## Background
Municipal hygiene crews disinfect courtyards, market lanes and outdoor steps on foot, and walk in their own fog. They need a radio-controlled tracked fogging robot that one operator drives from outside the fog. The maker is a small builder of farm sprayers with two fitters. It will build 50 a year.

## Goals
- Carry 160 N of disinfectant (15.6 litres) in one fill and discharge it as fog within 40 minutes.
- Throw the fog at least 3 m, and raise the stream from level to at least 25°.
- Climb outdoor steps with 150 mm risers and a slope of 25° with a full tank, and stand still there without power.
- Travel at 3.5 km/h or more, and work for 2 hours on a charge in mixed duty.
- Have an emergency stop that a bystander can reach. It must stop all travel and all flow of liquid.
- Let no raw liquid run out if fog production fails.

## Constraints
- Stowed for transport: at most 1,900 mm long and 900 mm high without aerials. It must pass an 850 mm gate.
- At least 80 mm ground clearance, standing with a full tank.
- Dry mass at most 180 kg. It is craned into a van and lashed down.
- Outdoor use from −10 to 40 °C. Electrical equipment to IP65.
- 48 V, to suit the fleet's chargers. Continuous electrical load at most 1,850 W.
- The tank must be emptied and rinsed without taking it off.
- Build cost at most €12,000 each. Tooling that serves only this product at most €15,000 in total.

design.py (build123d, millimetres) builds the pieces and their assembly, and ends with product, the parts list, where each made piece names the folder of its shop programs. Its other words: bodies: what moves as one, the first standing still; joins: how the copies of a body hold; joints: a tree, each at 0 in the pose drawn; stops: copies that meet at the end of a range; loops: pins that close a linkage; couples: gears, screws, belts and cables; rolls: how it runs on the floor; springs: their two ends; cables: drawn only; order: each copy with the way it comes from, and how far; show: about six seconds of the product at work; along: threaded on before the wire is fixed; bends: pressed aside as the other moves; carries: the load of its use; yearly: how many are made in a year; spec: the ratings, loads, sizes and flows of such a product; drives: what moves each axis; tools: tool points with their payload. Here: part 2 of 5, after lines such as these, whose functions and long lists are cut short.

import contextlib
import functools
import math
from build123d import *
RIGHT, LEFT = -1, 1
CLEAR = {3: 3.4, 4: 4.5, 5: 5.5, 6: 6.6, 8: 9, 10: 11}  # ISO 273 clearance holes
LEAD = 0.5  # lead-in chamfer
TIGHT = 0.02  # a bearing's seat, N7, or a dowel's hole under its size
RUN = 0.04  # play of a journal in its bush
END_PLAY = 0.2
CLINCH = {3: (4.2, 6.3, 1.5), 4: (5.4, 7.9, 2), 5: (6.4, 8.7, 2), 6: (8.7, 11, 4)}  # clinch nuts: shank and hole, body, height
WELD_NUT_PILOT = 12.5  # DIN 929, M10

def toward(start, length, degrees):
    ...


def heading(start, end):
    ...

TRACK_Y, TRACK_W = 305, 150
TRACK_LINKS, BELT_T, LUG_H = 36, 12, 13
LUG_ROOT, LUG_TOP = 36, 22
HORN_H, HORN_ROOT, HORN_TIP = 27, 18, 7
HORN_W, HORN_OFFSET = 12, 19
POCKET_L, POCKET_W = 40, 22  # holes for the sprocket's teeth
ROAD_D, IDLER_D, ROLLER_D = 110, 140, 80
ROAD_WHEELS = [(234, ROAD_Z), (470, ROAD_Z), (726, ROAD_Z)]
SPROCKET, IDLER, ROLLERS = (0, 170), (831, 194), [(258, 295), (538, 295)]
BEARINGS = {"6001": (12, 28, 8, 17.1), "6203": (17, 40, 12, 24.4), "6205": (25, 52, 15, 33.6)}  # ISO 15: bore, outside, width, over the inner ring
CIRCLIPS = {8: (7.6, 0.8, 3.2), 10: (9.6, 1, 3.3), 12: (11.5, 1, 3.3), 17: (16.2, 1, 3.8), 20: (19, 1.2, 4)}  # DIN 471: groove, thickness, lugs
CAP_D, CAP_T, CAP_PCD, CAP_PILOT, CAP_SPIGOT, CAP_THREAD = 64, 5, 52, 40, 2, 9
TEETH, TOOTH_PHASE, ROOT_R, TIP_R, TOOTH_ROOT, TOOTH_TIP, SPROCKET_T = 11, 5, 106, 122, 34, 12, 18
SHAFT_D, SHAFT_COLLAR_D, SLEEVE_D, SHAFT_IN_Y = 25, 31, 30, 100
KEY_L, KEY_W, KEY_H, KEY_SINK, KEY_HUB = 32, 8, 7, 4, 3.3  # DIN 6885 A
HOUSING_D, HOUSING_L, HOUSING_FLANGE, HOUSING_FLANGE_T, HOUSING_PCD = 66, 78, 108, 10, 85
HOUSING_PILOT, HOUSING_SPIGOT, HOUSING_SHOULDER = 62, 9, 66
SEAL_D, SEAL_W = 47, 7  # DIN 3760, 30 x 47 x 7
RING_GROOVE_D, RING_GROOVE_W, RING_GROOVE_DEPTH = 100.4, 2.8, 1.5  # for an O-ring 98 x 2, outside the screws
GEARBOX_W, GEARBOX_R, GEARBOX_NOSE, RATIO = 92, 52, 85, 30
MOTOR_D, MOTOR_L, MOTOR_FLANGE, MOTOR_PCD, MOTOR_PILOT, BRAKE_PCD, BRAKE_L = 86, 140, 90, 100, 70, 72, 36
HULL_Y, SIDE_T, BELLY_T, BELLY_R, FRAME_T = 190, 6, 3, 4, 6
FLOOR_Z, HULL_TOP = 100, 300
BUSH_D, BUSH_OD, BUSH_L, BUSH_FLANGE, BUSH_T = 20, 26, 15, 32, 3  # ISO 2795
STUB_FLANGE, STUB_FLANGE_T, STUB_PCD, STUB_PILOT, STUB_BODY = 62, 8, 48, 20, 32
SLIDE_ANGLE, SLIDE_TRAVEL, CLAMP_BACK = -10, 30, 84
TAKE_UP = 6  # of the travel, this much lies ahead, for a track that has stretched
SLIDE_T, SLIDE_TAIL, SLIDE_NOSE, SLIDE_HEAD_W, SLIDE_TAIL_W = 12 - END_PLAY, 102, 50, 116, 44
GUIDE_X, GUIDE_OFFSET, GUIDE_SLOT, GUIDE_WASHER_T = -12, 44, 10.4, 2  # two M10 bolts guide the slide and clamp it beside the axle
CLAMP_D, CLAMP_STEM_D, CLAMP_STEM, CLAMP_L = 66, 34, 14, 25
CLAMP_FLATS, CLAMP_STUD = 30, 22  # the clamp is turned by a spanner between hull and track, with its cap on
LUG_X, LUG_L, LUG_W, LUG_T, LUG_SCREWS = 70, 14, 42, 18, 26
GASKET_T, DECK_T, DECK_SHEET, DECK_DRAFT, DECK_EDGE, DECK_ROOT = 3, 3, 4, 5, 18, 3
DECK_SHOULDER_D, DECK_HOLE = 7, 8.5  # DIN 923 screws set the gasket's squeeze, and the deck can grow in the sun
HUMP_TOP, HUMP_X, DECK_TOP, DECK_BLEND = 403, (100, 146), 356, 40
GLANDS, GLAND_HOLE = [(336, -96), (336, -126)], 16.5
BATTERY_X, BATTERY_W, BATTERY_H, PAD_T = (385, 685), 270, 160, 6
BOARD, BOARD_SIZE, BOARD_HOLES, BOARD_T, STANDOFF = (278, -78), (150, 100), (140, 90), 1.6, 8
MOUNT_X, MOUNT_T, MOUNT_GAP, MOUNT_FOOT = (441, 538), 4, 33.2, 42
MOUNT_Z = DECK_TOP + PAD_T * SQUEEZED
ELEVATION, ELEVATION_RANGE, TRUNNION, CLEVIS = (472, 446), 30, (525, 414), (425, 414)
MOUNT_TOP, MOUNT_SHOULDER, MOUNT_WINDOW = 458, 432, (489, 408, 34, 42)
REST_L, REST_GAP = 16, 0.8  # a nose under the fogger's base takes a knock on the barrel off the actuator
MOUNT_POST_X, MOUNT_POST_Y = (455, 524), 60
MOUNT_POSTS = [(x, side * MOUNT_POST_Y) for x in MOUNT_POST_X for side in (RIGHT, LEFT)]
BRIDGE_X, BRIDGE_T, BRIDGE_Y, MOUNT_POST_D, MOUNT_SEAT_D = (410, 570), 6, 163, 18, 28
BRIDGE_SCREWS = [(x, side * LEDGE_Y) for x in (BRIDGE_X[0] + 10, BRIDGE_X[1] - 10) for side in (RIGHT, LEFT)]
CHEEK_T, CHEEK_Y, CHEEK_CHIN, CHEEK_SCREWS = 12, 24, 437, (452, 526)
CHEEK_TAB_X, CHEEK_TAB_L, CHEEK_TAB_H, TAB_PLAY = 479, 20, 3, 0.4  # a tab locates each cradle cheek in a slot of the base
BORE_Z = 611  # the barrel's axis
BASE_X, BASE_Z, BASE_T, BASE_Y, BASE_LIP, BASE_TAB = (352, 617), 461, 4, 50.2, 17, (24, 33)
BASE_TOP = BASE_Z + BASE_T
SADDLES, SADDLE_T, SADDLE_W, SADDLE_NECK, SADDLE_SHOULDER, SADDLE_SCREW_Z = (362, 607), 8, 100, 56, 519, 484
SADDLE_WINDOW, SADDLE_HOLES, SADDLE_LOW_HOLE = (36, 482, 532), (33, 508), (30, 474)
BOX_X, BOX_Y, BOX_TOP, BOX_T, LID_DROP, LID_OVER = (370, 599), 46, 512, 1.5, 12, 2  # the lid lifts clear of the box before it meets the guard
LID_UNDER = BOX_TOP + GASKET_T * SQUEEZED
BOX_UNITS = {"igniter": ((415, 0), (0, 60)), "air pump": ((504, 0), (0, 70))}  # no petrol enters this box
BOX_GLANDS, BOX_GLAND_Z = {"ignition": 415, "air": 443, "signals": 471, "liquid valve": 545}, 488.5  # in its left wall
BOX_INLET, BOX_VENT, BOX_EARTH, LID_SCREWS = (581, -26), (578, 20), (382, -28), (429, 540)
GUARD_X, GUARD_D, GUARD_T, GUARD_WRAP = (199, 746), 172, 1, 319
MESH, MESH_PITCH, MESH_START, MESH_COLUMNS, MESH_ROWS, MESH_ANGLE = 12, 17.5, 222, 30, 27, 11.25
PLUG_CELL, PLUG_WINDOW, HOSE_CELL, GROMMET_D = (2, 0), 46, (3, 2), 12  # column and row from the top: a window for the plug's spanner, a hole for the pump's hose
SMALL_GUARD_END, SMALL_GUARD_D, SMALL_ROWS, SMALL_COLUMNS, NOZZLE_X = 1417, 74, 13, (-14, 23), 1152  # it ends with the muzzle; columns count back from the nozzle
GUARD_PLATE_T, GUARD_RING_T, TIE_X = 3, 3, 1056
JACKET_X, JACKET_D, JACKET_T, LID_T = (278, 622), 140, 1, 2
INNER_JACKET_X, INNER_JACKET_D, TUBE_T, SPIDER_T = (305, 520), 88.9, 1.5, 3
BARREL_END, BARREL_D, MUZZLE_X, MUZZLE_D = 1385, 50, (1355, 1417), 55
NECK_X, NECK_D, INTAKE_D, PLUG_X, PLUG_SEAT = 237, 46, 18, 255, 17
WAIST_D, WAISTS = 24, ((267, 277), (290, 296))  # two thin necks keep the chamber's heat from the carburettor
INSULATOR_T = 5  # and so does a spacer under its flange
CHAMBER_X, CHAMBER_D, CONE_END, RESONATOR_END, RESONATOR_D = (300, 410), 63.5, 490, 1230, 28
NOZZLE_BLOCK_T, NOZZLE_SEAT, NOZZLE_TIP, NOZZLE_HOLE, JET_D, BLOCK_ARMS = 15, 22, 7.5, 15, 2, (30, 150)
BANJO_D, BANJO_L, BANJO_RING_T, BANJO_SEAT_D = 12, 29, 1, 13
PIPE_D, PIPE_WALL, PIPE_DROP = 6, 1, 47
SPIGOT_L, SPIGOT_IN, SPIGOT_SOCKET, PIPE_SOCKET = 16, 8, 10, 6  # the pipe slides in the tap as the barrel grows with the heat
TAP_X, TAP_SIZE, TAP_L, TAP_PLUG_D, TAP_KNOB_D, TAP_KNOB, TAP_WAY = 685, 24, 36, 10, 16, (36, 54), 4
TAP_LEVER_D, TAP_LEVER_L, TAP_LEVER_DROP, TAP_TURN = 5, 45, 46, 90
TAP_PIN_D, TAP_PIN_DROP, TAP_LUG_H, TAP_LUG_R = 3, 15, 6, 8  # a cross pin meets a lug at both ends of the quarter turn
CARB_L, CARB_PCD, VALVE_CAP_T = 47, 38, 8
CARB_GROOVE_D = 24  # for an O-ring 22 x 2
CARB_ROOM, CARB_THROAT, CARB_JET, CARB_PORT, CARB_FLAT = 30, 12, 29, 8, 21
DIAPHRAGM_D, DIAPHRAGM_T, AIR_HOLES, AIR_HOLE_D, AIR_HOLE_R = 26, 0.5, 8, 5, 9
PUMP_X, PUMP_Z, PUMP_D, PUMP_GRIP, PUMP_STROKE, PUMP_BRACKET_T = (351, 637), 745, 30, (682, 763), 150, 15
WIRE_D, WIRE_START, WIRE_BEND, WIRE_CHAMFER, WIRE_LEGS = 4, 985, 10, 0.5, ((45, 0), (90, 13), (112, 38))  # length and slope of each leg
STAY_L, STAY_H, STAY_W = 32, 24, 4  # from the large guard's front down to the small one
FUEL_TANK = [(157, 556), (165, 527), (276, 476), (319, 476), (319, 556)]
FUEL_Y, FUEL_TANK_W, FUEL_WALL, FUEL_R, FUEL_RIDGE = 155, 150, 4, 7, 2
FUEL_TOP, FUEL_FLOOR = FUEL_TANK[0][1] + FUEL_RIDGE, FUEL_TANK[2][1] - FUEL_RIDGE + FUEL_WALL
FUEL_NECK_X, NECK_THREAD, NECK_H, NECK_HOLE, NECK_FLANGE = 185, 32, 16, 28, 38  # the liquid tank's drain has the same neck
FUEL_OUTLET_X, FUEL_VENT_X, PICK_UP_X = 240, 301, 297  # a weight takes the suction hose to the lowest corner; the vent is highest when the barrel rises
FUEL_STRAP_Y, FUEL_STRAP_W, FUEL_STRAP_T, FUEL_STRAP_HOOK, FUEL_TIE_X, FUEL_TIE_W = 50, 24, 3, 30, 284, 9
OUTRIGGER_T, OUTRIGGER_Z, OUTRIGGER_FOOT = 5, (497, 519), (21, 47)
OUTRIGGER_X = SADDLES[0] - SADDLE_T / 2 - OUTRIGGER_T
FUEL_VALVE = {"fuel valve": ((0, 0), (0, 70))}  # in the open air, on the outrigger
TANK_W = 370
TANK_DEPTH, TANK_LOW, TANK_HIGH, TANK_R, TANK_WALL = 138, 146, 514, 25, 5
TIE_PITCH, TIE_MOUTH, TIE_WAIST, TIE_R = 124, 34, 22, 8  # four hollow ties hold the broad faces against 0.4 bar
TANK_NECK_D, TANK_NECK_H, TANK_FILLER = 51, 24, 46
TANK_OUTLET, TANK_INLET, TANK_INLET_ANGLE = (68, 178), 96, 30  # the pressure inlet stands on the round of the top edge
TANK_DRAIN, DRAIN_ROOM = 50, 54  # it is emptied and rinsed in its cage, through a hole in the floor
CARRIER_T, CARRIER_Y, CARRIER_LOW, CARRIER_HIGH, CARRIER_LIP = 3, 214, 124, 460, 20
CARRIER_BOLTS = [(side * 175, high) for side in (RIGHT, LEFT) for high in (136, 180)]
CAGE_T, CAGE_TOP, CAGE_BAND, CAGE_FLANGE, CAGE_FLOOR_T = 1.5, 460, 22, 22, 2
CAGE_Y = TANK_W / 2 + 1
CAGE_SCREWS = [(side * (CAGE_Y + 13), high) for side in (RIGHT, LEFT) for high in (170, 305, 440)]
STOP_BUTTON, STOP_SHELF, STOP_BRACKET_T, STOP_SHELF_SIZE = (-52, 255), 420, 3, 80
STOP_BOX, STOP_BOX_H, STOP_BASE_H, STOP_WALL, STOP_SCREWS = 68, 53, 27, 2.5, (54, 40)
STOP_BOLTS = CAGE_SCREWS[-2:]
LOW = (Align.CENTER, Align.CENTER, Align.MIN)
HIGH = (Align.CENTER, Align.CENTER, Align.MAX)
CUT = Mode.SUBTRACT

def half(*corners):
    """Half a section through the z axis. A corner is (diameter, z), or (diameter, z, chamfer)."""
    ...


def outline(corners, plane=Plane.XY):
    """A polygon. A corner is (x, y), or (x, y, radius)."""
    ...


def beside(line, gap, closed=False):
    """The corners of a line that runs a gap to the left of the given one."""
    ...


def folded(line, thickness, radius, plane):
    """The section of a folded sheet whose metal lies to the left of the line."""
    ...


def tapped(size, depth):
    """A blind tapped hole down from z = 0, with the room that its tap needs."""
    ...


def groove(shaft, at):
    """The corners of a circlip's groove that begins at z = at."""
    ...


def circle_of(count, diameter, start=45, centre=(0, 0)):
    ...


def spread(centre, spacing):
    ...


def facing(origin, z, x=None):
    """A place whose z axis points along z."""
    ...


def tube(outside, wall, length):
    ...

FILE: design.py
def make_idler_slide():
    head, tail, neck, shift = SLIDE_HEAD_W / 2, SLIDE_TAIL_W / 2, GUIDE_X - 24, SLIDE_TRAVEL / 2 - TAKE_UP
    flank = [(-SLIDE_TAIL, tail, 10), (neck - 12, tail, 10), (neck, head, 8), (GUIDE_X + SLIDE_TRAVEL + 14, head, 8), (SLIDE_NOSE, tail, 6)]
    with BuildPart() as slide:
        with BuildSketch():
            add(outline(flank + [(x, -y, r) for x, y, r in flank[::-1]]))
            with Locations((GUIDE_X + shift, GUIDE_OFFSET), (GUIDE_X + shift, -GUIDE_OFFSET)):
                SlotCenterToCenter(SLIDE_TRAVEL, GUIDE_SLOT, mode=CUT)
            with Locations((shift - CLAMP_BACK, 0)):
                SlotCenterToCenter(SLIDE_TRAVEL, CLEAR[10], mode=CUT)
        extrude(amount=SLIDE_T)
        Hole(STUB_PILOT / 2)
        with PolarLocations(STUB_PCD / 2, 4, 45):
            Hole(6 / 2)
        with Locations(facing((0, 0, SLIDE_T / 2), (1, 0, 0))):
            Cylinder(8 / 2, SLIDE_NOSE, align=LOW, mode=CUT)
    return slide.part


def make_idler_clamp():
    well = CLAMP_L - CAP_SPIGOT - 0.5
    with BuildPart() as clamp:
        revolve(half((10, 0), (CLAMP_STEM_D, 0, LEAD), (CLAMP_STEM_D, CLAMP_STEM), (CLAMP_D, CLAMP_STEM, LEAD), (CLAMP_D, CLAMP_L, LEAD), (CAP_PILOT, CLAMP_L, LEAD),
                     (CAP_PILOT, well), (10, well)), Axis.Z)
        with BuildSketch():
            Circle(CLAMP_D / 2)
            RegularPolygon(CLAMP_FLATS / 2, 6, major_radius=False, mode=CUT)
        extrude(amount=CLAMP_STEM, mode=CUT)
        with PolarLocations(CAP_PCD / 2, 4, 45):
            Hole(4 / 2)
    return clamp.part


def make_tension_lug():
    with BuildPart() as lug:
        Box(LUG_L, LUG_W, LUG_T, align=LOW)
        with GridLocations(0, LUG_SCREWS, 1, 2):
            Hole(CLEAR[6] / 2)
        with Locations(facing((0, 0, SLIDE_T / 2), (1, 0, 0))):
            Hole(8.3 / 2)
    return lug.part


# ---------------------------------------------------------------- elevating mount

def make_bridge_plate():
    with BuildPart() as bridge:
        with BuildSketch():
            with Locations((sum(BRIDGE_X) / 2, 0)):
                RectangleRounded(BRIDGE_X[1] - BRIDGE_X[0], 2 * BRIDGE_Y, 6)
            with Locations((sum(BRIDGE_X) / 2, 0)):
                RectangleRounded(BRIDGE_X[1] - BRIDGE_X[0] - 50, 70, 15, mode=CUT)
        extrude(amount=BRIDGE_T)
        with Locations(*MOUNT_POSTS):
            Hole(CLEAR[8] / 2)
        with Locations(*BRIDGE_SCREWS):
            Hole(CLEAR[6] / 2)
    return bridge.part


def make_mount_post():
    seat, length = (z - HULL_TOP - BRIDGE_T for z in (DECK_TOP - DECK_T, MOUNT_Z))
    with BuildPart() as post:
        revolve(half((0, 0), (MOUNT_SEAT_D, 0, LEAD), (MOUNT_SEAT_D, seat, LEAD), (MOUNT_POST_D, seat), (MOUNT_POST_D, length, LEAD), (0, length)), Axis.Z)
        with Locations((0, 0, length), Rot(180, 0, 0)):
            add(tapped(8, 18), mode=CUT)
    return post.part


def make_mount_pad():  # seals the deck round two posts, whose shoulders back it
    with BuildPart() as pad:
        with BuildSketch():
            with Locations((sum(MOUNT_X) / 2, 0)):
                RectangleRounded(MOUNT_X[1] - MOUNT_X[0], MOUNT_SEAT_D + 2, 4)
            with Locations(*[(x, 0) for x in MOUNT_POST_X]):
                Circle(MOUNT_POST_D / 2, mode=CUT)
        extrude(amount=PAD_T)
    return pad.part


def make_left_mount_cheek():
    (rear, front), (x, z, wide, high), rest = MOUNT_X, MOUNT_WINDOW, BASE_Z - REST_GAP
    with BuildPart() as cheek:
        extrude(folded([(MOUNT_GAP, rest), (MOUNT_GAP, MOUNT_Z), (MOUNT_GAP + MOUNT_FOOT, MOUNT_Z)], MOUNT_T, MOUNT_T, Plane.YZ.offset(rear)), front - rear)
        with BuildSketch(Plane.XZ):
            add(outline([(rear, MOUNT_Z), (front, MOUNT_Z), (front, rest, 3), (front - REST_L, rest, 6), (front - REST_L - 6, MOUNT_TOP, 6),
                         (ELEVATION[0] - 4, MOUNT_TOP, 12), (rear, MOUNT_SHOULDER, 8)]))
            with Locations((x, z)):
                RectangleRounded(wide, high, 6, mode=CUT)
            with Locations(ELEVATION):
                Circle(12 / 2, mode=CUT)
            with Locations(TRUNNION):
                Circle(10.1 / 2, mode=CUT)
        extrude(amount=100, both=True, mode=Mode.INTERSECT)
        with Locations(*[(x, y, MOUNT_Z) for x, y in MOUNT_POSTS if y > 0]):
            Hole(CLEAR[8] / 2)
    return cheek.part


def make_right_mount_cheek():
    return mirror(make_left_mount_cheek(), Plane.XZ)


ELEVATION_GRIP, CLEVIS_GRIP = 2 * (MOUNT_GAP + MOUNT_T) + END_PLAY, 2 * CHEEK_Y + CHEEK_T + END_PLAY


def headed_pin(size, grip, end):
    """A pin with a head at one end and a circlip's groove at the other; both stand out by end."""
    pin = size - RUN
    with BuildPart() as axle:
        revolve(half((0, -end), (1.5 * size, -end, LEAD), (1.5 * size, 0), (pin, 0), *[(min(d, pin), z) for d, z in groove(size, grip)], (pin, grip + end, LEAD), (0, grip + end)), Axis.Z)
    return axle.part


def make_elevation_pin():
    return headed_pin(12, ELEVATION_GRIP, 3)


def make_clevis_pin():  # it comes out to change the actuator
    return headed_pin(10, CLEVIS_GRIP, 2.4)


def make_cradle_cheek():
    (rear, front), (x, z) = MOUNT_X, CLEVIS
    with BuildPart() as cheek:
        extrude(outline([(rear, BASE_Z), (rear, z + 26, 10), (x - 17, z + 2, 11), (x - 1, z - 16, 11), (ELEVATION[0] - 10, CHEEK_CHIN - 8, 20), (ELEVATION[0] + 12, CHEEK_CHIN - 8, 15),
                         (ELEVATION[0] + 26, CHEEK_CHIN, 15), (front, CHEEK_CHIN, 4), (front, BASE_Z)]), CHEEK_T / 2, both=True)
        with Locations((CHEEK_TAB_X, BASE_Z)):
            Box(CHEEK_TAB_L, 2 * CHEEK_TAB_H, CHEEK_T)
        with Locations(ELEVATION):
            Hole(18 / 2)
        with Locations(CLEVIS):
            Hole(10 / 2)
        with Locations(*[facing((screw, BASE_Z, 0), (0, 1, 0)) for screw in CHEEK_SCREWS]):
            add(tapped(6, 14), mode=CUT)
    return cheek.part


# ---------------------------------------------------------------- fogger: a round piece's z runs along the barrel, and its y points up

def box_screws():
    return [(x, side * CHEEK_Y) for x in CHEEK_SCREWS for side in (RIGHT, LEFT)], [spot for unit in BOX_UNITS.values() for spot in spread(*unit)] + [BOX_EARTH]


def make_fogger_base():
    (rear, front), y, (tab, high), lip = BASE_X, BASE_Y + BASE_T, BASE_TAB, BASE_Z + BASE_LIP
    through, threads = box_screws()
    with BuildPart() as base:
        extrude(folded([(-y, BASE_Z + high), (-y, BASE_Z), (y, BASE_Z), (y, BASE_Z + high)], BASE_T, BASE_T, Plane.YZ.offset(rear)), front - rear)
        extrude(outline([(rear + tab, lip, 4), (front - tab, lip, 4), (front - tab, lip + high), (rear + tab, lip + high)], Plane.XZ), 100, both=True, mode=CUT)
        with Locations(*[facing((x, 0, SADDLE_SCREW_Z), (0, 1, 0)) for x in SADDLES]):
            Hole(CLEAR[5] / 2)
        for spots, hole in ((through, CLEAR[6]), (threads, 4), ([BOX_INLET], GLAND_HOLE), ([BOX_VENT], 12.5)):
            with Locations(*[(*spot, BASE_TOP) for spot in spots]):
                Hole(hole / 2)
        with Locations(*[(CHEEK_TAB_X, side * CHEEK_Y, BASE_Z) for side in (RIGHT, LEFT)]):
            Box(CHEEK_TAB_L + TAB_PLAY, CHEEK_T + TAB_PLAY, BASE_T, align=LOW, mode=CUT)
    return base.part


def make_starter_box():
    (rear, front), t = BOX_X, BOX_T
    through, threads = box_screws()
    with BuildPart() as box:
        extrude(folded([(-BOX_Y, BOX_TOP), (-BOX_Y, BASE_TOP), (BOX_Y, BASE_TOP), (BOX_Y, BOX_TOP)], t, t, Plane.YZ.offset(rear)), front - rear)
        for spots, hole in ((through, CLEAR[6]), (threads, CLEAR[4]), ([BOX_INLET], GLAND_HOLE), ([BOX_VENT], 12.5)):
            with Locations(*[(*spot, BASE_TOP) for spot in spots]):
                Hole(hole / 2)
        with Locations(*[facing((x, BOX_Y, BOX_GLAND_Z), (0, 1, 0)) for x in BOX_GLANDS.values()]):
            Cylinder(GLAND_HOLE / 2, 4 * t, mode=CUT)
        with Locations(*[facing((x, 0, BOX_TOP - LID_DROP / 2), (0, 1, 0)) for x in LID_SCREWS]):
            Hole(CLINCH[3][0] / 2)
    return box.part


def make_box_end():  # welded in all round
    y, high = BOX_Y - BOX_T, BOX_TOP - BASE_TOP - BOX_T
    with BuildPart() as end:
        extrude(outline([(-y, high), (-y, 0, BOX_T), (y, 0, BOX_T), (y, high)]), BOX_T)
    return end.part


LID_L = BOX_X[1] - BOX_X[0] + 2 * LID_OVER


def make_starter_lid():
    y, top = BOX_Y + BOX_T, LID_UNDER + BOX_T
    with BuildPart() as lid:
        extrude(folded([(y, BOX_TOP - LID_DROP), (y, top), (-y, top), (-y, BOX_TOP - LID_DROP)], BOX_T, BOX_T, Plane.YZ.offset(BOX_X[0] - LID_OVER)), LID_L)
        with Locations(*[facing((x, 0, BOX_TOP - LID_DROP / 2), (0, 1, 0)) for x in LID_SCREWS]):
            Hole(CLEAR[3] / 2)
    return lid.part


def make_lid_gasket():
    with BuildPart() as gasket:
        with BuildSketch():
            Rectangle(LID_L, 2 * BOX_Y)
            RectangleRounded(LID_L - 20, 2 * BOX_Y - 16, 4, mode=CUT)
        extrude(amount=GASKET_T)
    return gasket.part


def make_saddle():
    ring, foot, neck, shoulder, sole = GUARD_D / 2 - GUARD_T, SADDLE_W / 2, SADDLE_NECK / 2, SADDLE_SHOULDER - BORE_Z, BASE_TOP - BORE_Z
    wide, low, high = SADDLE_WINDOW
    flank = [(foot, sole, 4), (foot, shoulder, 4), (neck, shoulder, 3), (neck, -JACKET_D / 2)]
    with BuildPart() as saddle:
        with BuildSketch():
            Circle(ring)
            add(outline(flank + [(-c[0], *c[1:]) for c in flank[::-1]]))
            Circle(JACKET_D / 2 + 0.2, mode=CUT)
            with Locations((0, (low + high) / 2 - BORE_Z)):
                RectangleRounded(wide, high - low, 6, mode=CUT)
        extrude(amount=SADDLE_T / 2, both=True)
        with Locations(*[(side * y, z - BORE_Z) for y, z in (SADDLE_HOLES, SADDLE_LOW_HOLE) for side in (RIGHT, LEFT)]):
            Hole(5 / 2)
        with Locations(facing((0, ring, 0), (0, 1, 0))):
            add(tapped(4, 9), mode=CUT)
        with Locations(*[facing((side * x, y, 0), (side, 0, 0)) for side in (RIGHT, LEFT) for x, y in ((ring, 0), (foot, SADDLE_SCREW_Z - BORE_Z))]):
            add(tapped(5, 10), mode=CUT)
    return saddle.part


def make_outer_jacket():
    return tube(JACKET_D, JACKET_T, JACKET_X[1] - JACKET_X[0] - LID_T)


def make_rear_lid():  # the chamber's head slides in it: the hot engine grows 8 mm backward from the nozzle
    with BuildPart() as lid:
        Cylinder(JACKET_D / 2, LID_T, align=LOW)
        Hole(NECK_D / 2 + 0.3)
    return lid.part


def make_inner_jacket():
    return tube(INNER_JACKET_D, TUBE_T, INNER_JACKET_X[1] - INNER_JACKET_X[0])


def make_jacket_spider():
    with BuildPart() as spider:
        with BuildSketch():
            Circle(INNER_JACKET_D / 2 + 2)
            with PolarLocations(0, 2, 45, 180):
                Rectangle(JACKET_D, 12)
            Circle(JACKET_D / 2 - JACKET_T - 0.15, mode=Mode.INTERSECT)
            Circle(BARREL_D / 2 + 0.1, mode=CUT)
        extrude(amount=SPIDER_T)
    return spider.part


def make_barrel():
    with BuildPart() as barrel:
        add(tube(BARREL_D, TUBE_T, BARREL_END - INNER_JACKET_X[1]))
        for angle, hole in ((-90, NOZZLE_HOLE), *[(arm, 7) for arm in BLOCK_ARMS]):  # the nozzle, and two plug welds to its block
            with Locations(facing((0, 0, NOZZLE_X - INNER_JACKET_X[1]), (*toward((0, 0), 1, angle), 0), (0, 0, 1))):
                Cylinder(hole / 2, BARREL_D, align=LOW, mode=CUT)
    return barrel.part


def make_muzzle():
    length, seat = MUZZLE_X[1] - MUZZLE_X[0], BARREL_END - MUZZLE_X[0]
    with BuildPart() as muzzle:
        revolve(half((BARREL_D + 0.1, 0, LEAD), (MUZZLE_D, 0, LEAD), (MUZZLE_D, length, 1), (BARREL_D - 2, length, LEAD), (BARREL_D - 2, seat), (BARREL_D + 0.1, seat)), Axis.Z)
    return muzzle.part


def make_chamber_head():
    rim, spigot = CHAMBER_X[0] - NECK_X, CHAMBER_D - 2 * TUBE_T - 0.2
    with BuildPart() as head:
        revolve(half((INTAKE_D, 0), (NECK_D, 0, LEAD), (NECK_D, rim - 4), (CHAMBER_D, rim - 4, LEAD), (CHAMBER_D, rim), (spigot, rim), (spigot, rim + 2, LEAD), (INTAKE_D, rim + 2)), Axis.Z)
        for start, end in WAISTS:
            revolve(half((WAIST_D, start - NECK_X), (NECK_D, start - NECK_X), (NECK_D, end - NECK_X), (WAIST_D, end - NECK_X)), Axis.Z, mode=CUT)
        with Locations(facing((0, PLUG_SEAT, PLUG_X - NECK_X), (0, 1, 0))):  # spark plug M10 x 1, ISO 2704
            Cylinder(20 / 2, NECK_D, align=LOW, mode=CUT)
            Cylinder(10 / 2, PLUG_SEAT, align=HIGH, mode=CUT)
        with Locations(*[facing((*spot, 0), (0, 0, -1)) for spot in circle_of(2, CARB_PCD)]):
            add(tapped(4, 12), mode=CUT)
    return head.part


def make_insulator():
    with BuildPart() as spacer:
        add(tube(NECK_D, (NECK_D - INTAKE_D) / 2, INSULATOR_T))
        with Locations(*circle_of(2, CARB_PCD)):
            Hole(CLEAR[4] / 2)
    return spacer.part


def make_chamber():
    return tube(CHAMBER_D, TUBE_T, CHAMBER_X[1] - CHAMBER_X[0])


def make_chamber_cone():
    length = CONE_END - CHAMBER_X[1]
    with BuildPart() as cone:
        revolve(half((CHAMBER_D - 2 * TUBE_T, 0), (CHAMBER_D, 0), (CHAMBER_D, 12), (RESONATOR_D, length), (RESONATOR_D - 2 * TUBE_T, length), (RESONATOR_D - 2 * TUBE_T, length - 1), (CHAMBER_D - 2 * TUBE_T, 11)), Axis.Z)
    return cone.part


def make_resonator():
    with BuildPart() as resonator:
        add(tube(RESONATOR_D, TUBE_T, RESONATOR_END - CONE_END))
        with Locations(facing((0, 0, NOZZLE_X - CONE_END), (0, -1, 0))):
            Cylinder(5 / 2, RESONATOR_D, align=LOW, mode=CUT)
    return resonator.part


def make_nozzle_block():  # holds the resonator in the barrel
    with BuildPart() as block:
        with BuildSketch():
            Circle(RESONATOR_D / 2 + 5)
            with Locations(*[Rot(0, 0, arm) for arm in BLOCK_ARMS]):
                Rectangle(BARREL_D / 2, 10, align=(Align.MIN, Align.CENTER))
            Rectangle(NOZZLE_HOLE, BARREL_D / 2, align=(Align.CENTER, Align.MAX))
            Circle(BARREL_D / 2 - TUBE_T - 0.2, mode=Mode.INTERSECT)
            Circle(RESONATOR_D / 2 + 0.1, mode=CUT)
        extrude(amount=NOZZLE_BLOCK_T / 2, both=True)
        with Locations(facing((0, 0, 0), (0, -1, 0))):
            Cylinder(8 / 2, BARREL_D, align=LOW, mode=CUT)
            with Locations((0, 0, NOZZLE_SEAT)):  # spot face for the copper ring
                Cylinder(BANJO_SEAT_D / 2, BARREL_D, align=LOW, mode=CUT)
    return block.part


NOZZLE_GRIP, NOZZLE_HEAD, NOZZLE_WAIST, NOZZLE_FEED = BANJO_L + 2 * BANJO_RING_T, 4, (2.5, 28), 6  # from the seat
SPIGOT_X, SPIGOT_RING = TAP_X + TAP_L / 2 - SPIGOT_IN, 3
PIPE_X = (SPIGOT_X + SPIGOT_L - PIPE_SOCKET, NOZZLE_X - BANJO_D / 2 + 1.5)


def make_dosing_nozzle():  # a banjo bolt: it comes out to be cleaned, or changed for another size
    (low, high), top, bore = NOZZLE_WAIST, NOZZLE_GRIP + NOZZLE_HEAD, NOZZLE_FEED + 2
    with BuildPart() as nozzle:
        revolve(half((JET_D, -NOZZLE_TIP), (8, -NOZZLE_TIP, 0.8), (8, low), (6.4, low), (6.4, high), (8, high), (8, NOZZLE_GRIP), (BANJO_D, NOZZLE_GRIP), (BANJO_D, top), (0, top),
                     (0, bore + 0.3 * JET_D), (JET_D, bore)), Axis.Z)
        with Locations(facing((0, 0, NOZZLE_FEED), (1, 0, 0))):
            Hole(JET_D / 2)
        with Locations((0, 0, top)), GridLocations(0, 10 + BANJO_D, 1, 2):  # flats for a 10 mm spanner
            Box(BANJO_D, BANJO_D, NOZZLE_HEAD - 1, align=HIGH, mode=CUT)
    return nozzle.part


def make_banjo():
    with BuildPart() as banjo:
        add(tube(BANJO_D, (BANJO_D - 8.2) / 2, BANJO_L))
        with Locations(facing((0, 0, PIPE_DROP - NOZZLE_SEAT - BANJO_RING_T), (-1, 0, 0))):
            Cylinder(PIPE_D / 2 + 0.05, BANJO_D, align=LOW, mode=CUT)
    return banjo.part


def make_liquid_pipe():
    return tube(PIPE_D, PIPE_WALL, PIPE_X[1] - PIPE_X[0])


def ring_groove(bore, z):
    """The corners of a plug's groove for an O-ring of 1.5 mm cord."""
    return [(bore - RUN, z - 1), (bore - 2.4, z - 1), (bore - 2.4, z + 1), (bore - RUN, z + 1)]


def make_pipe_spigot():
    plug, floor = TAP_PLUG_D - RUN, SPIGOT_L - PIPE_SOCKET
    with BuildPart() as spigot:
        revolve(half((TAP_WAY, 0), (plug, 0, LEAD), *ring_groove(TAP_PLUG_D, SPIGOT_RING), (plug, SPIGOT_L, LEAD), (PIPE_D + 0.1, SPIGOT_L), (PIPE_D + 0.1, floor), (TAP_WAY, floor)), Axis.Z)
    return spigot.part


TAP_STEM_D, TAP_STEP = 8, 4  # the stem is thinner, so that its O-ring passes the ports untouched
TAP_LEAD, TAP_LEAD_ANGLE = 1.5, 20  # lead-in for that O-ring, ISO 3601-2
TAP_RINGS = {TAP_PLUG_D: -7, TAP_STEM_D: 8.5}  # O-rings of 1.5 mm cord


def make_tap_body():
    with BuildPart() as body:
        Box(TAP_L, TAP_SIZE, TAP_SIZE)
        Hole(TAP_STEM_D / 2)
        with Locations((0, 0, TAP_STEP + LEAD)):
            Cylinder(TAP_PLUG_D / 2, TAP_SIZE, align=HIGH, mode=CUT)
            Cone(TAP_STEM_D / 2 + TAP_LEAD * math.tan(math.radians(TAP_LEAD_ANGLE)), TAP_STEM_D / 2, TAP_LEAD, align=LOW, mode=CUT)
        chamfer(body.faces().sort_by(Axis.Z)[0].inner_wires()[0].edges(), LEAD)
        with BuildSketch(Plane.XY.offset(-TAP_SIZE / 2)):  # the stop
            with Locations((TAP_PIN_D / 2, TAP_PIN_D / 2)):
                Rectangle((TAP_SIZE - TAP_PIN_D) / 2, (TAP_SIZE - TAP_PIN_D) / 2, align=(Align.MIN, Align.MIN))
            Circle(TAP_LUG_R, mode=CUT)
        extrude(amount=-TAP_LUG_H)
        with Locations(facing((0, 0, 0), (1, 0, 0))):
            Hole(TAP_WAY / 2)
        with Locations(facing((TAP_L / 2, 0, 0), (1, 0, 0))):
            Cylinder(TAP_PLUG_D / 2, SPIGOT_SOCKET, align=HIGH, mode=CUT)
            Cone(TAP_PLUG_D / 2, TAP_PLUG_D / 2 + LEAD, LEAD, align=HIGH, mode=CUT)
        with Locations(facing((-TAP_L / 2, 0, 0), (-1, 0, 0))):
            add(tapped(8, 8.5), mode=CUT)
    return body.part


def make_tap_plug():
    plug, face, (neck, end) = TAP_PLUG_D - RUN, TAP_SIZE / 2 + END_PLAY / 2, TAP_KNOB
    thin = TAP_STEM_D - RUN
    low, high = [ring_groove(d, z) for d, z in TAP_RINGS.items()]
    with BuildPart() as stem:
        revolve(half((0, -end), (TAP_KNOB_D, -end, 1.5), (TAP_KNOB_D, -neck, LEAD), (12, -neck), (12, -face), (plug, -face), *low, (plug, TAP_STEP, 0.3), (thin, TAP_STEP), *high,
                     *[(min(d, thin), z) for d, z in groove(TAP_STEM_D, face)], (thin, face + 3, LEAD), (0, face + 3)), Axis.Z)
        for drop, hole in ((0, TAP_WAY), (TAP_PIN_DROP, TAP_PIN_D - TIGHT), (TAP_LEVER_DROP, TAP_LEVER_D - TIGHT)):
            with Locations(facing((0, 0, -drop), (0, 1, 0))):
                Hole(hole / 2)
    return stem.part


def large_cell(column, row):
    """A cell of the large guard, as (place along it, degrees from the top)."""
    return MESH_START + MESH_PITCH * column - GUARD_X[0], MESH_ANGLE * row


def large_mesh():
    """The large guard's square holes and its round ones, by size."""
    screws = [(x - GUARD_X[0], angle) for x in SADDLES for angle in (-90, 0, 90)]
    taken = [*screws, large_cell(*HOSE_CELL), *[large_cell(PLUG_CELL[0] + i, PLUG_CELL[1] + j) for i in (-1, 0, 1) for j in (-1, 0, 1)]]
    cells = [large_cell(i, j - MESH_ROWS // 2) for i in range(MESH_COLUMNS) for j in range(MESH_ROWS)]
    return {MESH: [cell for cell in cells if cell not in taken], PLUG_WINDOW: [large_cell(*PLUG_CELL)]}, {CLEAR[5]: screws, GROMMET_D: [large_cell(*HOSE_CELL)]}


def small_mesh():
    nozzle = (NOZZLE_X - GUARD_X[1], 180)
    cells = [(nozzle[0] - MESH_PITCH * i, 180 + 360 / SMALL_ROWS * (j - SMALL_ROWS // 2)) for i in range(*SMALL_COLUMNS) for j in range(SMALL_ROWS)]
    return {MESH: [cell for cell in cells if cell != nozzle]}, {NOZZLE_HOLE: [nozzle]}


def perforated(shell, diameter, squares, rounds):
    places = lambda cells: Locations(*[Rot(0, 0, angle) * facing((0, diameter / 2, along), (0, 1, 0)) for along, angle in cells])
    with BuildPart() as guard:
        add(shell)
        for hole, cells in rounds.items():
            with places(cells):
                Cylinder(hole / 2, hole, mode=CUT)
        for side, cells in sorted(squares.items(), reverse=True):
            with places(cells):
                Box(side, side, side / 3, mode=CUT)
    return guard.part


def make_large_guard():
    with BuildPart() as guard:
        with BuildSketch(Plane.XZ.rotated((0, 0, 90 - GUARD_WRAP / 2))):
            with Locations((GUARD_D / 2, 0)):
                Rectangle(GUARD_T, GUARD_X[1] - GUARD_X[0], align=(Align.MAX, Align.MIN))
        revolve(axis=Axis.Z, revolution_arc=GUARD_WRAP)
    return perforated(guard.part, GUARD_D, *large_mesh())


def make_small_guard():
    with BuildPart() as guard:
        add(tube(SMALL_GUARD_D, GUARD_T, SMALL_GUARD_END - GUARD_X[1]), rotation=(0, 0, 90))
    return perforated(guard.part, SMALL_GUARD_D, *small_mesh())


def make_guard_plate():
    rim = GUARD_D / 2 - GUARD_T - 0.1
    with BuildPart() as plate:
        with BuildSketch():
            Circle(rim)
            Circle(BARREL_D / 2 + 0.2, mode=CUT)
            with Locations((0, PIPE_D - PIPE_DROP)):  # the liquid pipe enters from below
                Rectangle(2 * PIPE_D, rim, align=(Align.CENTER, Align.MAX), mode=CUT)
            for radius, count in ((50, 15), (70, 21)):
                with PolarLocations(radius, count, -62, 304, endpoint=True):
                    Rectangle(MESH, MESH, mode=CUT)
        extrude(amount=GUARD_PLATE_T)
    return plate.part


def make_guard_ring():
    with BuildPart() as ring:
        Cylinder(SMALL_GUARD_D / 2 - GUARD_T - 0.1, GUARD_RING_T, align=LOW)
        Hole(MUZZLE_D / 2 + 0.3)  # the hot muzzle slides in it
    return ring.part


def make_guard_stay():
    slope = STAY_H / STAY_L
    drop = STAY_W * math.hypot(1, slope)
    with BuildPart() as stay:
        extrude(outline([(0, STAY_H), (0, STAY_H - drop), (STAY_L - drop / slope, 0), (STAY_L, 0)]), GUARD_PLATE_T / 2, both=True)
    return stay.part


def make_aiming_wire():
    corners = [(0, 0)]
    for length, slope in WIRE_LEGS:
        corners.append(toward(corners[-1], length, slope))
    with BuildPart() as wire:
        with BuildLine(Plane.XZ):
            FilletPolyline(*corners, radius=WIRE_BEND)
        with BuildSketch(Plane.YZ):
            Circle(WIRE_D / 2)
        sweep()
        chamfer(wire.faces().filter_by(GeomType.PLANE).edges(), WIRE_CHAMFER)
    return wire.part


PUMP_UP = PUMP_Z - BORE_Z
PUMP_SCREW_SEAT = GUARD_D / 2 + 12


def make_pump_bracket():
    ring, top = PUMP_D / 2 + 7, PUMP_UP + PUMP_D / 2 + 12
    with BuildPart() as bracket:
        with BuildSketch():
            flank = [(20, GUARD_D / 2 - 5), (20, GUARD_D / 2 + 5, 4), (11, GUARD_D / 2 + 17, 8), (11, PUMP_UP - ring + 2, 6), (ring, PUMP_UP - 9, 12), (ring, PUMP_UP + 11, 12), (8, top, 3)]
            add(outline(flank + [(-c[0], *c[1:]) for c in flank[::-1]]))
            Circle(GUARD_D / 2, mode=CUT)
            with Locations((0, PUMP_UP)):
                Circle(PUMP_D / 2 + 0.1, mode=CUT)
        extrude(amount=PUMP_BRACKET_T / 2, both=True)
        with Locations(facing((0, PUMP_UP, 0), (0, 1, 0))):
            Cylinder(10 / 2, PUMP_D, align=LOW, mode=CUT)
            Cylinder(8 / 2, PUMP_UP - PUMP_SCREW_SEAT, align=HIGH, mode=CUT)
            Cylinder(CLEAR[4] / 2, PUMP_UP, align=HIGH, mode=CUT)
    return bracket.part


def make_carburettor_body():
    with BuildPart() as body:
        revolve(half((CARB_ROOM, 0, LEAD), (NECK_D, 0, LEAD), (NECK_D, CARB_L, LEAD), (INTAKE_D, CARB_L), (CARB_THROAT, CARB_JET + 5), (CARB_THROAT, CARB_JET - 5), (CARB_ROOM, 14)), Axis.Z)
        with BuildSketch(Plane.XY.offset(CARB_L)):
            Circle((CARB_GROOVE_D + RING_GROOVE_W) / 2)
            Circle((CARB_GROOVE_D - RING_GROOVE_W) / 2, mode=CUT)
        extrude(amount=-RING_GROOVE_DEPTH, mode=CUT)
        with Locations(*circle_of(2, CARB_PCD)):
            Hole(CLEAR[4] / 2)
        for (x, y), z, thread in (((0, 1), CARB_JET, 6), ((0, -1), CARB_JET, 6), ((1, 0), CARB_PORT, 5), ((-1, 0), CARB_PORT, 5)):  # needle, jet, flame switch, tank pressure
            with Locations(facing((x * CARB_FLAT, y * CARB_FLAT, z), (x, y, 0))):
                Cylinder(12 / 2, NECK_D, align=LOW, mode=CUT)
                Cylinder(thread / 2, CARB_FLAT, align=HIGH, mode=CUT)
    return body.part

def make_valve_cap():
    with BuildPart() as lid:
        revolve(half((CLEAR[4], -VALVE_CAP_T), (NECK_D, -VALVE_CAP_T, 1.5), (NECK_D, 0), (CARB_ROOM - 0.1, 0), (CARB_ROOM - 0.1, CAP_SPIGOT, LEAD), (CLEAR[4], CAP_SPIGOT)), Axis.Z)
        with PolarLocations(AIR_HOLE_R, AIR_HOLES):
            Hole(AIR_HOLE_D / 2)
        with Locations(*circle_of(2, CARB_PCD)):
            Hole(CLEAR[4] / 2)
    return lid.part


def make_diaphragm():
    with BuildPart() as disc:
        Cylinder(DIAPHRAGM_D / 2, DIAPHRAGM_T, align=LOW)
        Hole(4.2 / 2)
    return disc.part


def make_diaphragm_support():  # limits the diaphragm's lift
    with BuildPart() as support:
        revolve(half((4, 0), (9, 0), (DIAPHRAGM_D - 3, 2), (DIAPHRAGM_D - 3, 5.5, LEAD), (4, 5.5)), Axis.Z)
    return support.part


def make_fuel_needle():
    with BuildPart() as needle:
        revolve(half((0, -1), (0.8, -1), (3, 5), (3, 8), (6, 8, 0.7), (6, 28), (4.6, 28), (4.6, 30), (14, 30, LEAD), (14, 37, 1), (0, 37)), Axis.Z)
    return needle.part


FLANK = math.tan(math.radians(45 / 2))  # how far the foot of a 45 degree flank shifts with each mm of wall


def fuel_profile(inset):
    """The fuel tank's side, inset from its outer skin."""
    return outline([(x, z, FUEL_R + 1 - inset) for x, z, _ in beside(FUEL_TANK, inset, True)], Plane.XZ)


def fuel_tank_body(inset):
    ridge = extrude(fuel_profile(inset - FUEL_RIDGE), FUEL_STRAP_Y - FUEL_STRAP_W / 2 - 0.3 - inset * FLANK, both=True, mode=Mode.PRIVATE)
    with BuildPart() as body:
        extrude(fuel_profile(inset), FUEL_TANK_W / 2 - inset, both=True)
        fillet(body.faces().filter_by(Plane.XZ).edges(), FUEL_R - inset)
        add(ridge.chamfer(FUEL_RIDGE + 0.5, None, ridge.faces().filter_by(Plane.XZ).edges()))  # between the two straps, it holds the tank sideways
    return body.part


def make_fuel_tank():
    with BuildPart() as tank:
        add(fuel_tank_body(0))
        add(fuel_tank_body(FUEL_WALL), mode=CUT)
        for x, hole in ((FUEL_NECK_X, NECK_HOLE), (FUEL_OUTLET_X, 10), (FUEL_VENT_X, 10)):
            with Locations((x, 0, FUEL_TOP)):
                Cylinder(hole / 2, 4 * FUEL_WALL, mode=CUT)
    return tank.part


def make_fuel_tank_strap():
    face, step, tail = OUTRIGGER_X, SADDLE_HOLES[1] - 14, FUEL_TANK[0]
    line = [(face - FUEL_STRAP_T, SADDLE_HOLES[1] + 10), (face - FUEL_STRAP_T, step), (FUEL_TANK[3][0], step), *FUEL_TANK[3::-1], (tail[0] + FUEL_STRAP_HOOK, tail[1])]
    with BuildPart() as strap:
        extrude(folded(line, FUEL_STRAP_T, FUEL_STRAP_T, Plane.XZ), FUEL_STRAP_W / 2, both=True)
        with Locations(facing((face, 0, SADDLE_HOLES[1]), (1, 0, 0))):
            Cylinder(CLEAR[5] / 2, 4 * FUEL_STRAP_T, mode=CUT)
    return strap.part


def make_outrigger():  # screwed to the rear saddle, it carries the petrol tank and its valve
    (low, top), (heel, toe), sole, end = OUTRIGGER_Z, OUTRIGGER_FOOT, SADDLE_LOW_HOLE[1] - 8, FUEL_Y + FUEL_STRAP_Y + FUEL_STRAP_W / 2
    with BuildPart() as arm:
        extrude(outline([(heel, sole, 3), (toe, sole, 3), (toe, low, 3), (end, low, 3), (end, top, 3), (heel, top, 3)]), OUTRIGGER_T)
        with Locations(SADDLE_HOLES, SADDLE_LOW_HOLE, *spread((FUEL_Y, SADDLE_HOLES[1]), (2 * FUEL_STRAP_Y, 0))):
            Hole(CLEAR[5] / 2)
        with Locations(*spread((FUEL_Y, SADDLE_HOLES[1]), FUEL_VALVE["fuel valve"][1][::-1])):
            Hole(4 / 2)
    return arm.part


# ---------------------------------------------------------------- liquid tank: z runs up the hull's rear wall, x = 0 is its outer face

TANK_FRONT = -CARRIER_T - 0.5
TANK_MIDDLE = TANK_FRONT - TANK_DEPTH / 2
TANK_PORTS = [facing((-TANK_OUTLET[0], -TANK_W / 2, TANK_OUTLET[1]), (0, -1, 0)),
              Pos(-TANK_INLET, TANK_R - TANK_W / 2, TANK_HIGH - TANK_R) * Rot(90 - TANK_INLET_ANGLE, 0, 0) * Pos(0, 0, TANK_R)]


def tank_body(inset):
    face, mouth, rim = TANK_DEPTH / 2 - inset, TIE_MOUTH / 2 + inset, TIE_MOUTH
    flank = [(mouth, face, TIE_R - inset), (rim, face), (rim, face + 1), (0, face + 1)]
    tie = revolve(outline([(TIE_WAIST / 2 + inset, 0), *flank, *[(c[0], -c[1], *c[2:]) for c in flank[::-1]]], Plane.XZ), Axis.Z, mode=Mode.PRIVATE)
    with BuildPart() as body:
        with Locations((TANK_MIDDLE, 0, (TANK_LOW + TANK_HIGH) / 2)):
            Box(TANK_DEPTH - 2 * inset, TANK_W - 2 * inset, TANK_HIGH - TANK_LOW - 2 * inset)
        fillet(body.edges(), TANK_R - inset)
        with Locations(*[facing((TANK_MIDDLE, *spot), (1, 0, 0)) for spot in spread((0, (TANK_LOW + TANK_HIGH) / 2), (TIE_PITCH, TIE_PITCH))]):
            add(tie, mode=CUT)
    return body.part


def make_liquid_tank():
    with BuildPart() as tank:
        add(tank_body(0))
        add(tank_body(TANK_WALL), mode=CUT)
        with Locations((TANK_MIDDLE, 0, TANK_HIGH)):
            Cylinder(TANK_FILLER / 2, 4 * TANK_WALL, mode=CUT)
        with Locations((-TANK_DRAIN, 0, TANK_LOW)):
            Cylinder(NECK_HOLE / 2, 4 * TANK_WALL, mode=CUT)
        with Locations(*TANK_PORTS):
            Cylinder(10 / 2, 4 * TANK_WALL, mode=CUT)
    return tank.part


def make_tank_cage():
    t, y, front, rear = CAGE_T, CAGE_Y, -CARRIER_T, TANK_FRONT - TANK_DEPTH - 0.5
    low = TANK_LOW
    middle, high = (low + CAGE_TOP) / 2, CAGE_TOP - low - 2 * CAGE_BAND
    with BuildPart() as cage:
        plan = [(front, y + CAGE_FLANGE), (front, y), (rear, y), (rear, -y), (front, -y), (front, -y - CAGE_FLANGE)]
        extrude(folded(plan[::-1], t, t, Plane.XY.offset(low)), CAGE_TOP - low)
        with BuildSketch(Plane.XZ):
            with Locations(((front + rear) / 2 - 3, middle)):
                RectangleRounded(front - rear - 2 * CAGE_BAND, high, 5)
        extrude(amount=TANK_W, both=True, mode=CUT)
        with BuildSketch(Plane.YZ):
            with Locations((0, middle)), GridLocations(y - CAGE_BAND / 2, 0, 2, 1):
                RectangleRounded(y - 1.5 * CAGE_BAND, high, 5)
            with Locations(*CAGE_SCREWS):
                Circle(CLEAR[5] / 2 + 0.25)
        extrude(amount=-2 * TANK_DEPTH, mode=CUT)
    return cage.part


def make_cage_floor():
    with BuildPart() as floor:
        with BuildSketch():
            RectangleRounded(TANK_DEPTH + 2, 2 * (CAGE_Y + 1), 2)
            with GridLocations(0, CAGE_Y, 1, 2):
                Circle(40 / 2, mode=CUT)
            with Locations((0.5 - TANK_MIDDLE - TANK_DRAIN, 0)):
                Circle(DRAIN_ROOM / 2, mode=CUT)
        extrude(amount=-CAGE_FLOOR_T)
    return floor.part


def make_tank_carrier():
    t, y = CARRIER_T, CARRIER_Y
    with BuildPart() as carrier:
        extrude(folded([(CARRIER_LIP - t, y), (-t, y), (-t, -y), (CARRIER_LIP - t, -y)], t, t, Plane.XY.offset(CARRIER_LOW)), CARRIER_HIGH - CARRIER_LOW)
        with BuildSketch(Plane.YZ):
            with Locations((0, 325)), GridLocations(165, 0, 2, 1):  # lightening windows
                RectangleRounded(125, 190, 20)
            with Locations(*CARRIER_BOLTS):
                Circle(CLEAR[6] / 2 + 0.2)
            with Locations(*CAGE_SCREWS):
                Circle(CLINCH[5][0] / 2)
        extrude(amount=-t, mode=CUT)
    return carrier.part


def make_stop_bracket():
    t, face, (x, y), side = STOP_BRACKET_T, -CARRIER_T - CAGE_T, STOP_BUTTON, STOP_SHELF_SIZE / 2
    (bolt, low), (_, high) = STOP_BOLTS
    knee = STOP_SHELF - 3 * t
    with BuildPart() as bracket:
        extrude(folded([(face, knee), (face, STOP_SHELF), (x - side, STOP_SHELF)], t, t, Plane.XZ.offset(side - y)), -2 * side)
        leg = [(bolt - 9, low - 12, 3), (bolt + 16, low - 12, 6), (y + side, knee - 20, 6), (y + side, knee), (bolt + 11, knee), (bolt + 11, high + 12, 3), (bolt - 9, high + 12, 3)]
        extrude(outline(leg, Plane.YZ.offset(face)), t, dir=(-1, 0, 0))
        with Locations(*[facing((face, *spot), (1, 0, 0)) for spot in STOP_BOLTS]):
            Cylinder(CLEAR[5] / 2 + 0.25, 4 * t, mode=CUT)
        with Locations(*[(*spot, STOP_SHELF) for spot in spread(STOP_BUTTON, STOP_SCREWS)]):
            Cylinder(CLINCH[4][0] / 2, 4 * t, mode=CUT)
    return bracket.part


# ---------------------------------------------------------------- bought: fasteners, bearings and seals

def hexagon(across, low, high):
    with BuildPart() as prism:
        with BuildSketch(Plane.XY.offset(low)):
            RegularPolygon(across / 2, 6, major_radius=False)
        extrude(amount=high - low)
    return prism.part


def turned(*corners):
    with BuildPart() as piece:
        revolve(half(*corners), Axis.Z)
    return piece.part


KEY_SIZE = {3: 2, 4: 2.5, 5: 3, 6: 4, 8: 5, 10: 6}


def button_screw(size, length):  # ISO 7380
    head, high = {3: 5.7, 4: 7.6, 5: 9.5, 6: 10.5, 8: 14, 10: 17.5}[size], 0.55 * size
    with BuildPart() as screw:
        with BuildSketch(Plane.XZ):
            with BuildLine():
                Polyline((0.4 * size, high), (0, high), (0, -length), (0.4 * size, -length), (size / 2, 0.1 * size - length), (size / 2, 0), (head / 2, 0), (head / 2, 0.15 * high))
                RadiusArc((head / 2, 0.15 * high), (0.4 * size, high), -0.6 * head)
            make_face()
        revolve(axis=Axis.Z)
        add(hexagon(KEY_SIZE[size], 0.4 * high, high), mode=CUT)
    return screw.part


def socket_screw(size, length):  # ISO 4762
    head, key = {4: (7, 3), 5: (8.5, 4), 6: (10, 5), 8: (13, 6), 10: (16, 8)}[size]
    with BuildPart() as screw:
        add(turned((0, -length), (size, -length, 0.1 * size), (size, 0), (head, 0), (head, size, 0.1 * size), (0, size)))
        add(hexagon(key, 0.45 * size, size), mode=CUT)
    return screw.part


def make_trunnion_screw():  # ISO 7379, 10 x 10, M8
    with BuildPart() as screw:
        add(turned((0, -13), (8, -13, 0.6), (8, -2.6), (6.2, -2.6), (6.2, 0), (9.98, 0), (9.98, 10), (16, 10), (16, 17, 0.6), (0, 17)))
        add(hexagon(5, 12.8, 17), mode=CUT)
    return screw.part


def make_deck_screw():  # DIN 923 M5 x 5
    with BuildPart() as screw:
        add(turned((0, -7), (5, -7, LEAD), (5, -1.2), (3.8, -1.2), (3.8, 0), (DECK_SHOULDER_D, 0), (DECK_SHOULDER_D, 5), (11, 5), (11, 7.7, LEAD), (0, 7.7)))
        with Locations((0, 0, 7.7)):
            Box(12, 1.2, 1.3, align=HIGH, mode=CUT)
    return screw.part


def clinch_nut(size):
    shank, body, high = CLINCH[size]
    return turned((size, -0.9), (shank, -0.9), (shank, 0), (body, 0), (body, high), (size, high))


WELD_NUT_THREAD = 13


def make_weld_nut():  # M10, closed, so that the hull stays tight
    with BuildPart() as piece:
        add(hexagon(17, 0, 8))
        add(turned((0, -1.1), (WELD_NUT_PILOT - 0.2, -1.1), (WELD_NUT_PILOT - 0.2, 0), (15, 0), (15, 18, 2), (0, 18)))
        add(turned((0, -1.1), (10, -1.1), (10, WELD_NUT_THREAD), (8.5, WELD_NUT_THREAD), (8.5, 15), (0, 15)), mode=CUT)
    return piece.part


def hexagon_bolt(size, length):  # ISO 4017
    across, high = {8: (13, 5.3), 10: (16, 6.4)}[size]
    with BuildPart() as screw:
        add(turned((0, -length), (size, -length, 0.6), (size, 0), (0, 0)))
        add(hexagon(across, 0, high))
    return screw.part


def set_screw(size, length):  # ISO 4026
    with BuildPart() as screw:
        add(turned((0, -length), (size, -length, 0.5), (size, 0), (0, 0)))
        add(hexagon(size / 2, -0.4 * size, 0), mode=CUT)
    return screw.part


def dowel(size, length):  # ISO 2338
    return turned((0, 0), (size, 0, 0.1 * size), (size, length, 0.1 * size), (0, length))


def nut(size, across, high, insert=0):
    with BuildPart() as piece:
        add(hexagon(across, 0, high))
        if insert:
            Cylinder(0.45 * across, high + insert, align=LOW)
        Hole(size / 2)
    return piece.part


def make_standoff():  # M3, male and female
    with BuildPart() as standoff:
        add(hexagon(5.5, 0, STANDOFF))
        Cylinder(3 / 2, 6, align=HIGH)
        with Locations((0, 0, STANDOFF)):
            Cylinder(3 / 2, 6, align=HIGH, mode=CUT)
    return standoff.part


def circlip(shaft):  # DIN 471
    floor, thickness, lug = CIRCLIPS[shaft]
    with BuildPart() as ring:
        with BuildSketch():
            with Locations((0, 0.12 * lug)):
                Circle(floor / 2 + 0.5 * lug)
            with Locations((0, -0.3 * floor)):
                Rectangle(2.6 * lug, floor, align=(Align.CENTER, Align.MAX))
            Circle(floor / 2 + lug, mode=Mode.INTERSECT)
            Circle(floor / 2, mode=CUT)
            Rectangle(0.8 * lug, 2 * floor, align=(Align.CENTER, Align.MAX), mode=CUT)
            with PolarLocations((floor + lug) / 2, 2, -90 - 80 * lug / floor, 160 * lug / floor, endpoint=True):
                Circle(0.2 * lug, mode=CUT)
        extrude(amount=thickness)
    return ring.part


def inner_ring(bearing):
    bore, _, width, over = BEARINGS[bearing]
    return turned((bore, 0), (over, 0), (over, width), (bore, width))


def outer_ring(bearing):
    _, outside, width, over = BEARINGS[bearing]
    return turned((over + 0.5, 0), (outside, 0, 0.3), (outside, width, 0.3), (over + 0.5, width))


def flanged_bush(bore, outside, length, flange):  # ISO 2795
    return turned((bore, BUSH_T - length), (outside, BUSH_T - length, LEAD), (outside, 0), (flange, 0), (flange, BUSH_T), (bore, BUSH_T))


def o_ring(bore, cord):
    with BuildPart() as ring:
        Torus((bore + cord) / 2, cord / 2)
    return ring.part


def make_shaft_seal():
    return turned((SEAL_D, 0, LEAD), (SEAL_D, SEAL_W, LEAD), (SEAL_D - 4.5, SEAL_W), (SEAL_D - 4.5, 2), (SLEEVE_D + 4, 2), (SLEEVE_D + 4.5, 6.5), (SLEEVE_D + 3, 6.5), (SLEEVE_D, 5), (SLEEVE_D + 3, 2), (SLEEVE_D + 3, 0))


def make_key():
    with BuildPart() as key:
        with BuildSketch():
            SlotOverall(KEY_L, KEY_W)
        extrude(amount=KEY_H)
    return key.part


# ---------------------------------------------------------------- bought: track and drive

def track_loop(out):
    """A closed line round the wheels, so far outside the track's inner face."""
    rounds = [(SPROCKET, ROOT_R), (ROAD_WHEELS[0], ROAD_D / 2), (ROAD_WHEELS[2], ROAD_D / 2), (IDLER, IDLER_D / 2), (ROLLERS[1], ROLLER_D / 2), (ROLLERS[0], ROLLER_D / 2)]
    spans = list(zip(rounds, rounds[1:] + rounds[:1]))
    leaves = [heading(a, b) - math.degrees(math.acos((ra - rb) / math.dist(a, b))) for (a, ra), (b, rb) in spans]
    edges = []
    for i, ((a, ra), (b, rb)) in enumerate(spans):
        wrap = (leaves[i] - leaves[i - 1]) % 360
        edges.append(Edge.make_three_point_arc(*[toward(a, ra + out, leaves[i] - wrap * share) for share in (1, 0.5, 0)]))
        edges.append(Edge.make_line(toward(a, ra + out, leaves[i]), toward(b, rb + out, leaves[i])))
    return Wire(edges)


def track_links(phase):
    """Places along the track's cords, a pitch apart; at phase 0 they lie on the sprocket's teeth."""
    cords = track_loop(BELT_T / 2)
    first = cords.param_at_point(toward(SPROCKET, ROOT_R + BELT_T / 2, TOOTH_PHASE + 6 * 360 / TEETH))
    shares = [(first + (k + phase) / TRACK_LINKS) % 1 for k in range(TRACK_LINKS)]
    return [Location(cords.position_at(u), heading((0, 0), tuple(cords.tangent_at(u)))) for u in shares]


def make_track():
    top, tip = -BELT_T / 2 - LUG_H, BELT_T / 2 + HORN_H
    with BuildPart() as track:
        with BuildSketch():
            add(Face(track_loop(BELT_T), [track_loop(0)]))
            with Locations(*track_links(0.5)):
                Polygon((-LUG_TOP / 2, top), (LUG_TOP / 2, top), (LUG_ROOT / 2, 0), (-LUG_ROOT / 2, 0), align=None)
            add(Face(track_loop(BELT_T + LUG_H)), mode=Mode.INTERSECT)
        extrude(amount=TRACK_W / 2, both=True)
        for side in (RIGHT, LEFT):
            with BuildSketch(Plane.XY.offset(side * HORN_OFFSET)):
                with Locations(*track_links(0.5)):
                    Polygon((-HORN_ROOT / 2, 0), (HORN_ROOT / 2, 0), (HORN_TIP / 2, tip), (-HORN_TIP / 2, tip), align=None)
            extrude(amount=HORN_W / 2, both=True)
        with Locations(*track_links(0)):
            Box(POCKET_L, 2 * BELT_T, POCKET_W, mode=CUT)
    return track.part


MOTOR_SHAFT, MOTOR_FLAT, MOTOR_FLANGE_T, MOTOR_PLUG = 14, 6, 10, 40
OUTPUT_D, INPUT_D, GEARBOX_RECESS = 40, 24, HOUSING_SPIGOT - SIDE_T
MOTOR_FACE = facing((GEARBOX_NOSE, 0, GEARBOX_W / 2), (1, 0, 0))


def flatted(low, high, play=0):
    """A length of the motor's shaft, with the flat that drives."""
    with BuildPart() as shaft:
        with BuildSketch(Plane.XY.offset(low)):
            Circle((MOTOR_SHAFT + play) / 2)
            with Locations((0, MOTOR_FLAT + play / 2)):
                Rectangle(MOTOR_SHAFT, MOTOR_SHAFT, align=(Align.CENTER, Align.MIN), mode=CUT)
        extrude(amount=high - low)
    return shaft.part


def make_gearbox_case():
    with BuildPart() as case:
        Cylinder(GEARBOX_R, GEARBOX_W, align=LOW)
        with BuildSketch(Plane.YZ):
            with Locations((0, GEARBOX_W / 2)):
                RectangleRounded(MOTOR_FLANGE, MOTOR_FLANGE, 10)
        extrude(amount=GEARBOX_NOSE)
        add(turned((0, 0), (OUTPUT_D + 0.1, 0), (OUTPUT_D + 0.1, 9.9), (OUTPUT_D + 6.5, 9.9), (OUTPUT_D + 6.5, 20.1), (OUTPUT_D + 0.1, 20.1), (OUTPUT_D + 0.1, GEARBOX_W - GEARBOX_RECESS),
                   (HOUSING_PILOT, GEARBOX_W - GEARBOX_RECESS), (HOUSING_PILOT, GEARBOX_W), (0, GEARBOX_W)), mode=CUT)
        with Locations(*[(*spot, GEARBOX_W) for spot in circle_of(4, HOUSING_PCD)]):
            add(tapped(8, 18), mode=CUT)
        with Locations(MOTOR_FACE):
            add(turned((0, 0), (MOTOR_PILOT, 0), (MOTOR_PILOT, -4), (INPUT_D + 0.1, -4), (INPUT_D + 0.1, -11.9), (INPUT_D + 6.5, -11.9), (INPUT_D + 6.5, -20.1), (INPUT_D + 0.1, -20.1),
                       (INPUT_D + 0.1, -GEARBOX_NOSE), (0, -GEARBOX_NOSE)), mode=CUT)
            with Locations(*circle_of(4, MOTOR_PCD)):
                add(tapped(6, 14), mode=CUT)
    return case.part


def make_gearbox_output():
    end = GEARBOX_W - GEARBOX_RECESS - 1
    with BuildPart() as output:
        add(turned((SHAFT_D + 0.02, 0), (OUTPUT_D, 0), (OUTPUT_D, 10), (OUTPUT_D + 6, 10), (OUTPUT_D + 6, 20), (OUTPUT_D, 20), (OUTPUT_D, end), (SHAFT_D + 0.02, end, LEAD)))
        Box(SHAFT_D / 2 + KEY_HUB, KEY_W, end, align=(Align.MIN, Align.CENTER, Align.MIN), mode=CUT)
    return output.part


def make_gearbox_input():
    tip = OUTPUT_D / 2 + 1 - GEARBOX_NOSE
    with BuildPart() as pinion:
        add(turned((0, tip), (INPUT_D, tip, 4), (INPUT_D, -20), (INPUT_D + 6, -20), (INPUT_D + 6, -12), (INPUT_D, -12), (INPUT_D, -5), (0, -5)))
        add(flatted(-32, 0, 0.02), mode=CUT)
    return pinion.part


def make_motor_stator():
    with BuildPart() as stator:
        with BuildSketch():
            RectangleRounded(MOTOR_FLANGE, MOTOR_FLANGE, 10)
            with PolarLocations(MOTOR_PCD / 2, 4, 45):
                Circle(CLEAR[6] / 2, mode=CUT)
        extrude(amount=MOTOR_FLANGE_T)
        add(turned((0, -3), (MOTOR_PILOT - 0.05, -3, LEAD), (MOTOR_PILOT - 0.05, 0), (MOTOR_D, 0), (MOTOR_D, MOTOR_L, 1), (0, MOTOR_L)))
        with Locations((0, MOTOR_D / 2, MOTOR_PLUG)):  # socket for the phases, the Hall sensors and the encoder
            Box(26, 26, 34)
        add(turned((0, -3), (MOTOR_SHAFT + 0.05, -3), (MOTOR_SHAFT + 0.05, 19.9), (49, 19.9), (49, 110.1), (MOTOR_SHAFT + 0.05, 110.1), (MOTOR_SHAFT + 0.05, MOTOR_L), (0, MOTOR_L)), mode=CUT)
        with Locations(*[(*spot, MOTOR_L) for spot in circle_of(3, BRAKE_PCD, 90)]):
            add(tapped(4, 12), mode=CUT)
    return stator.part
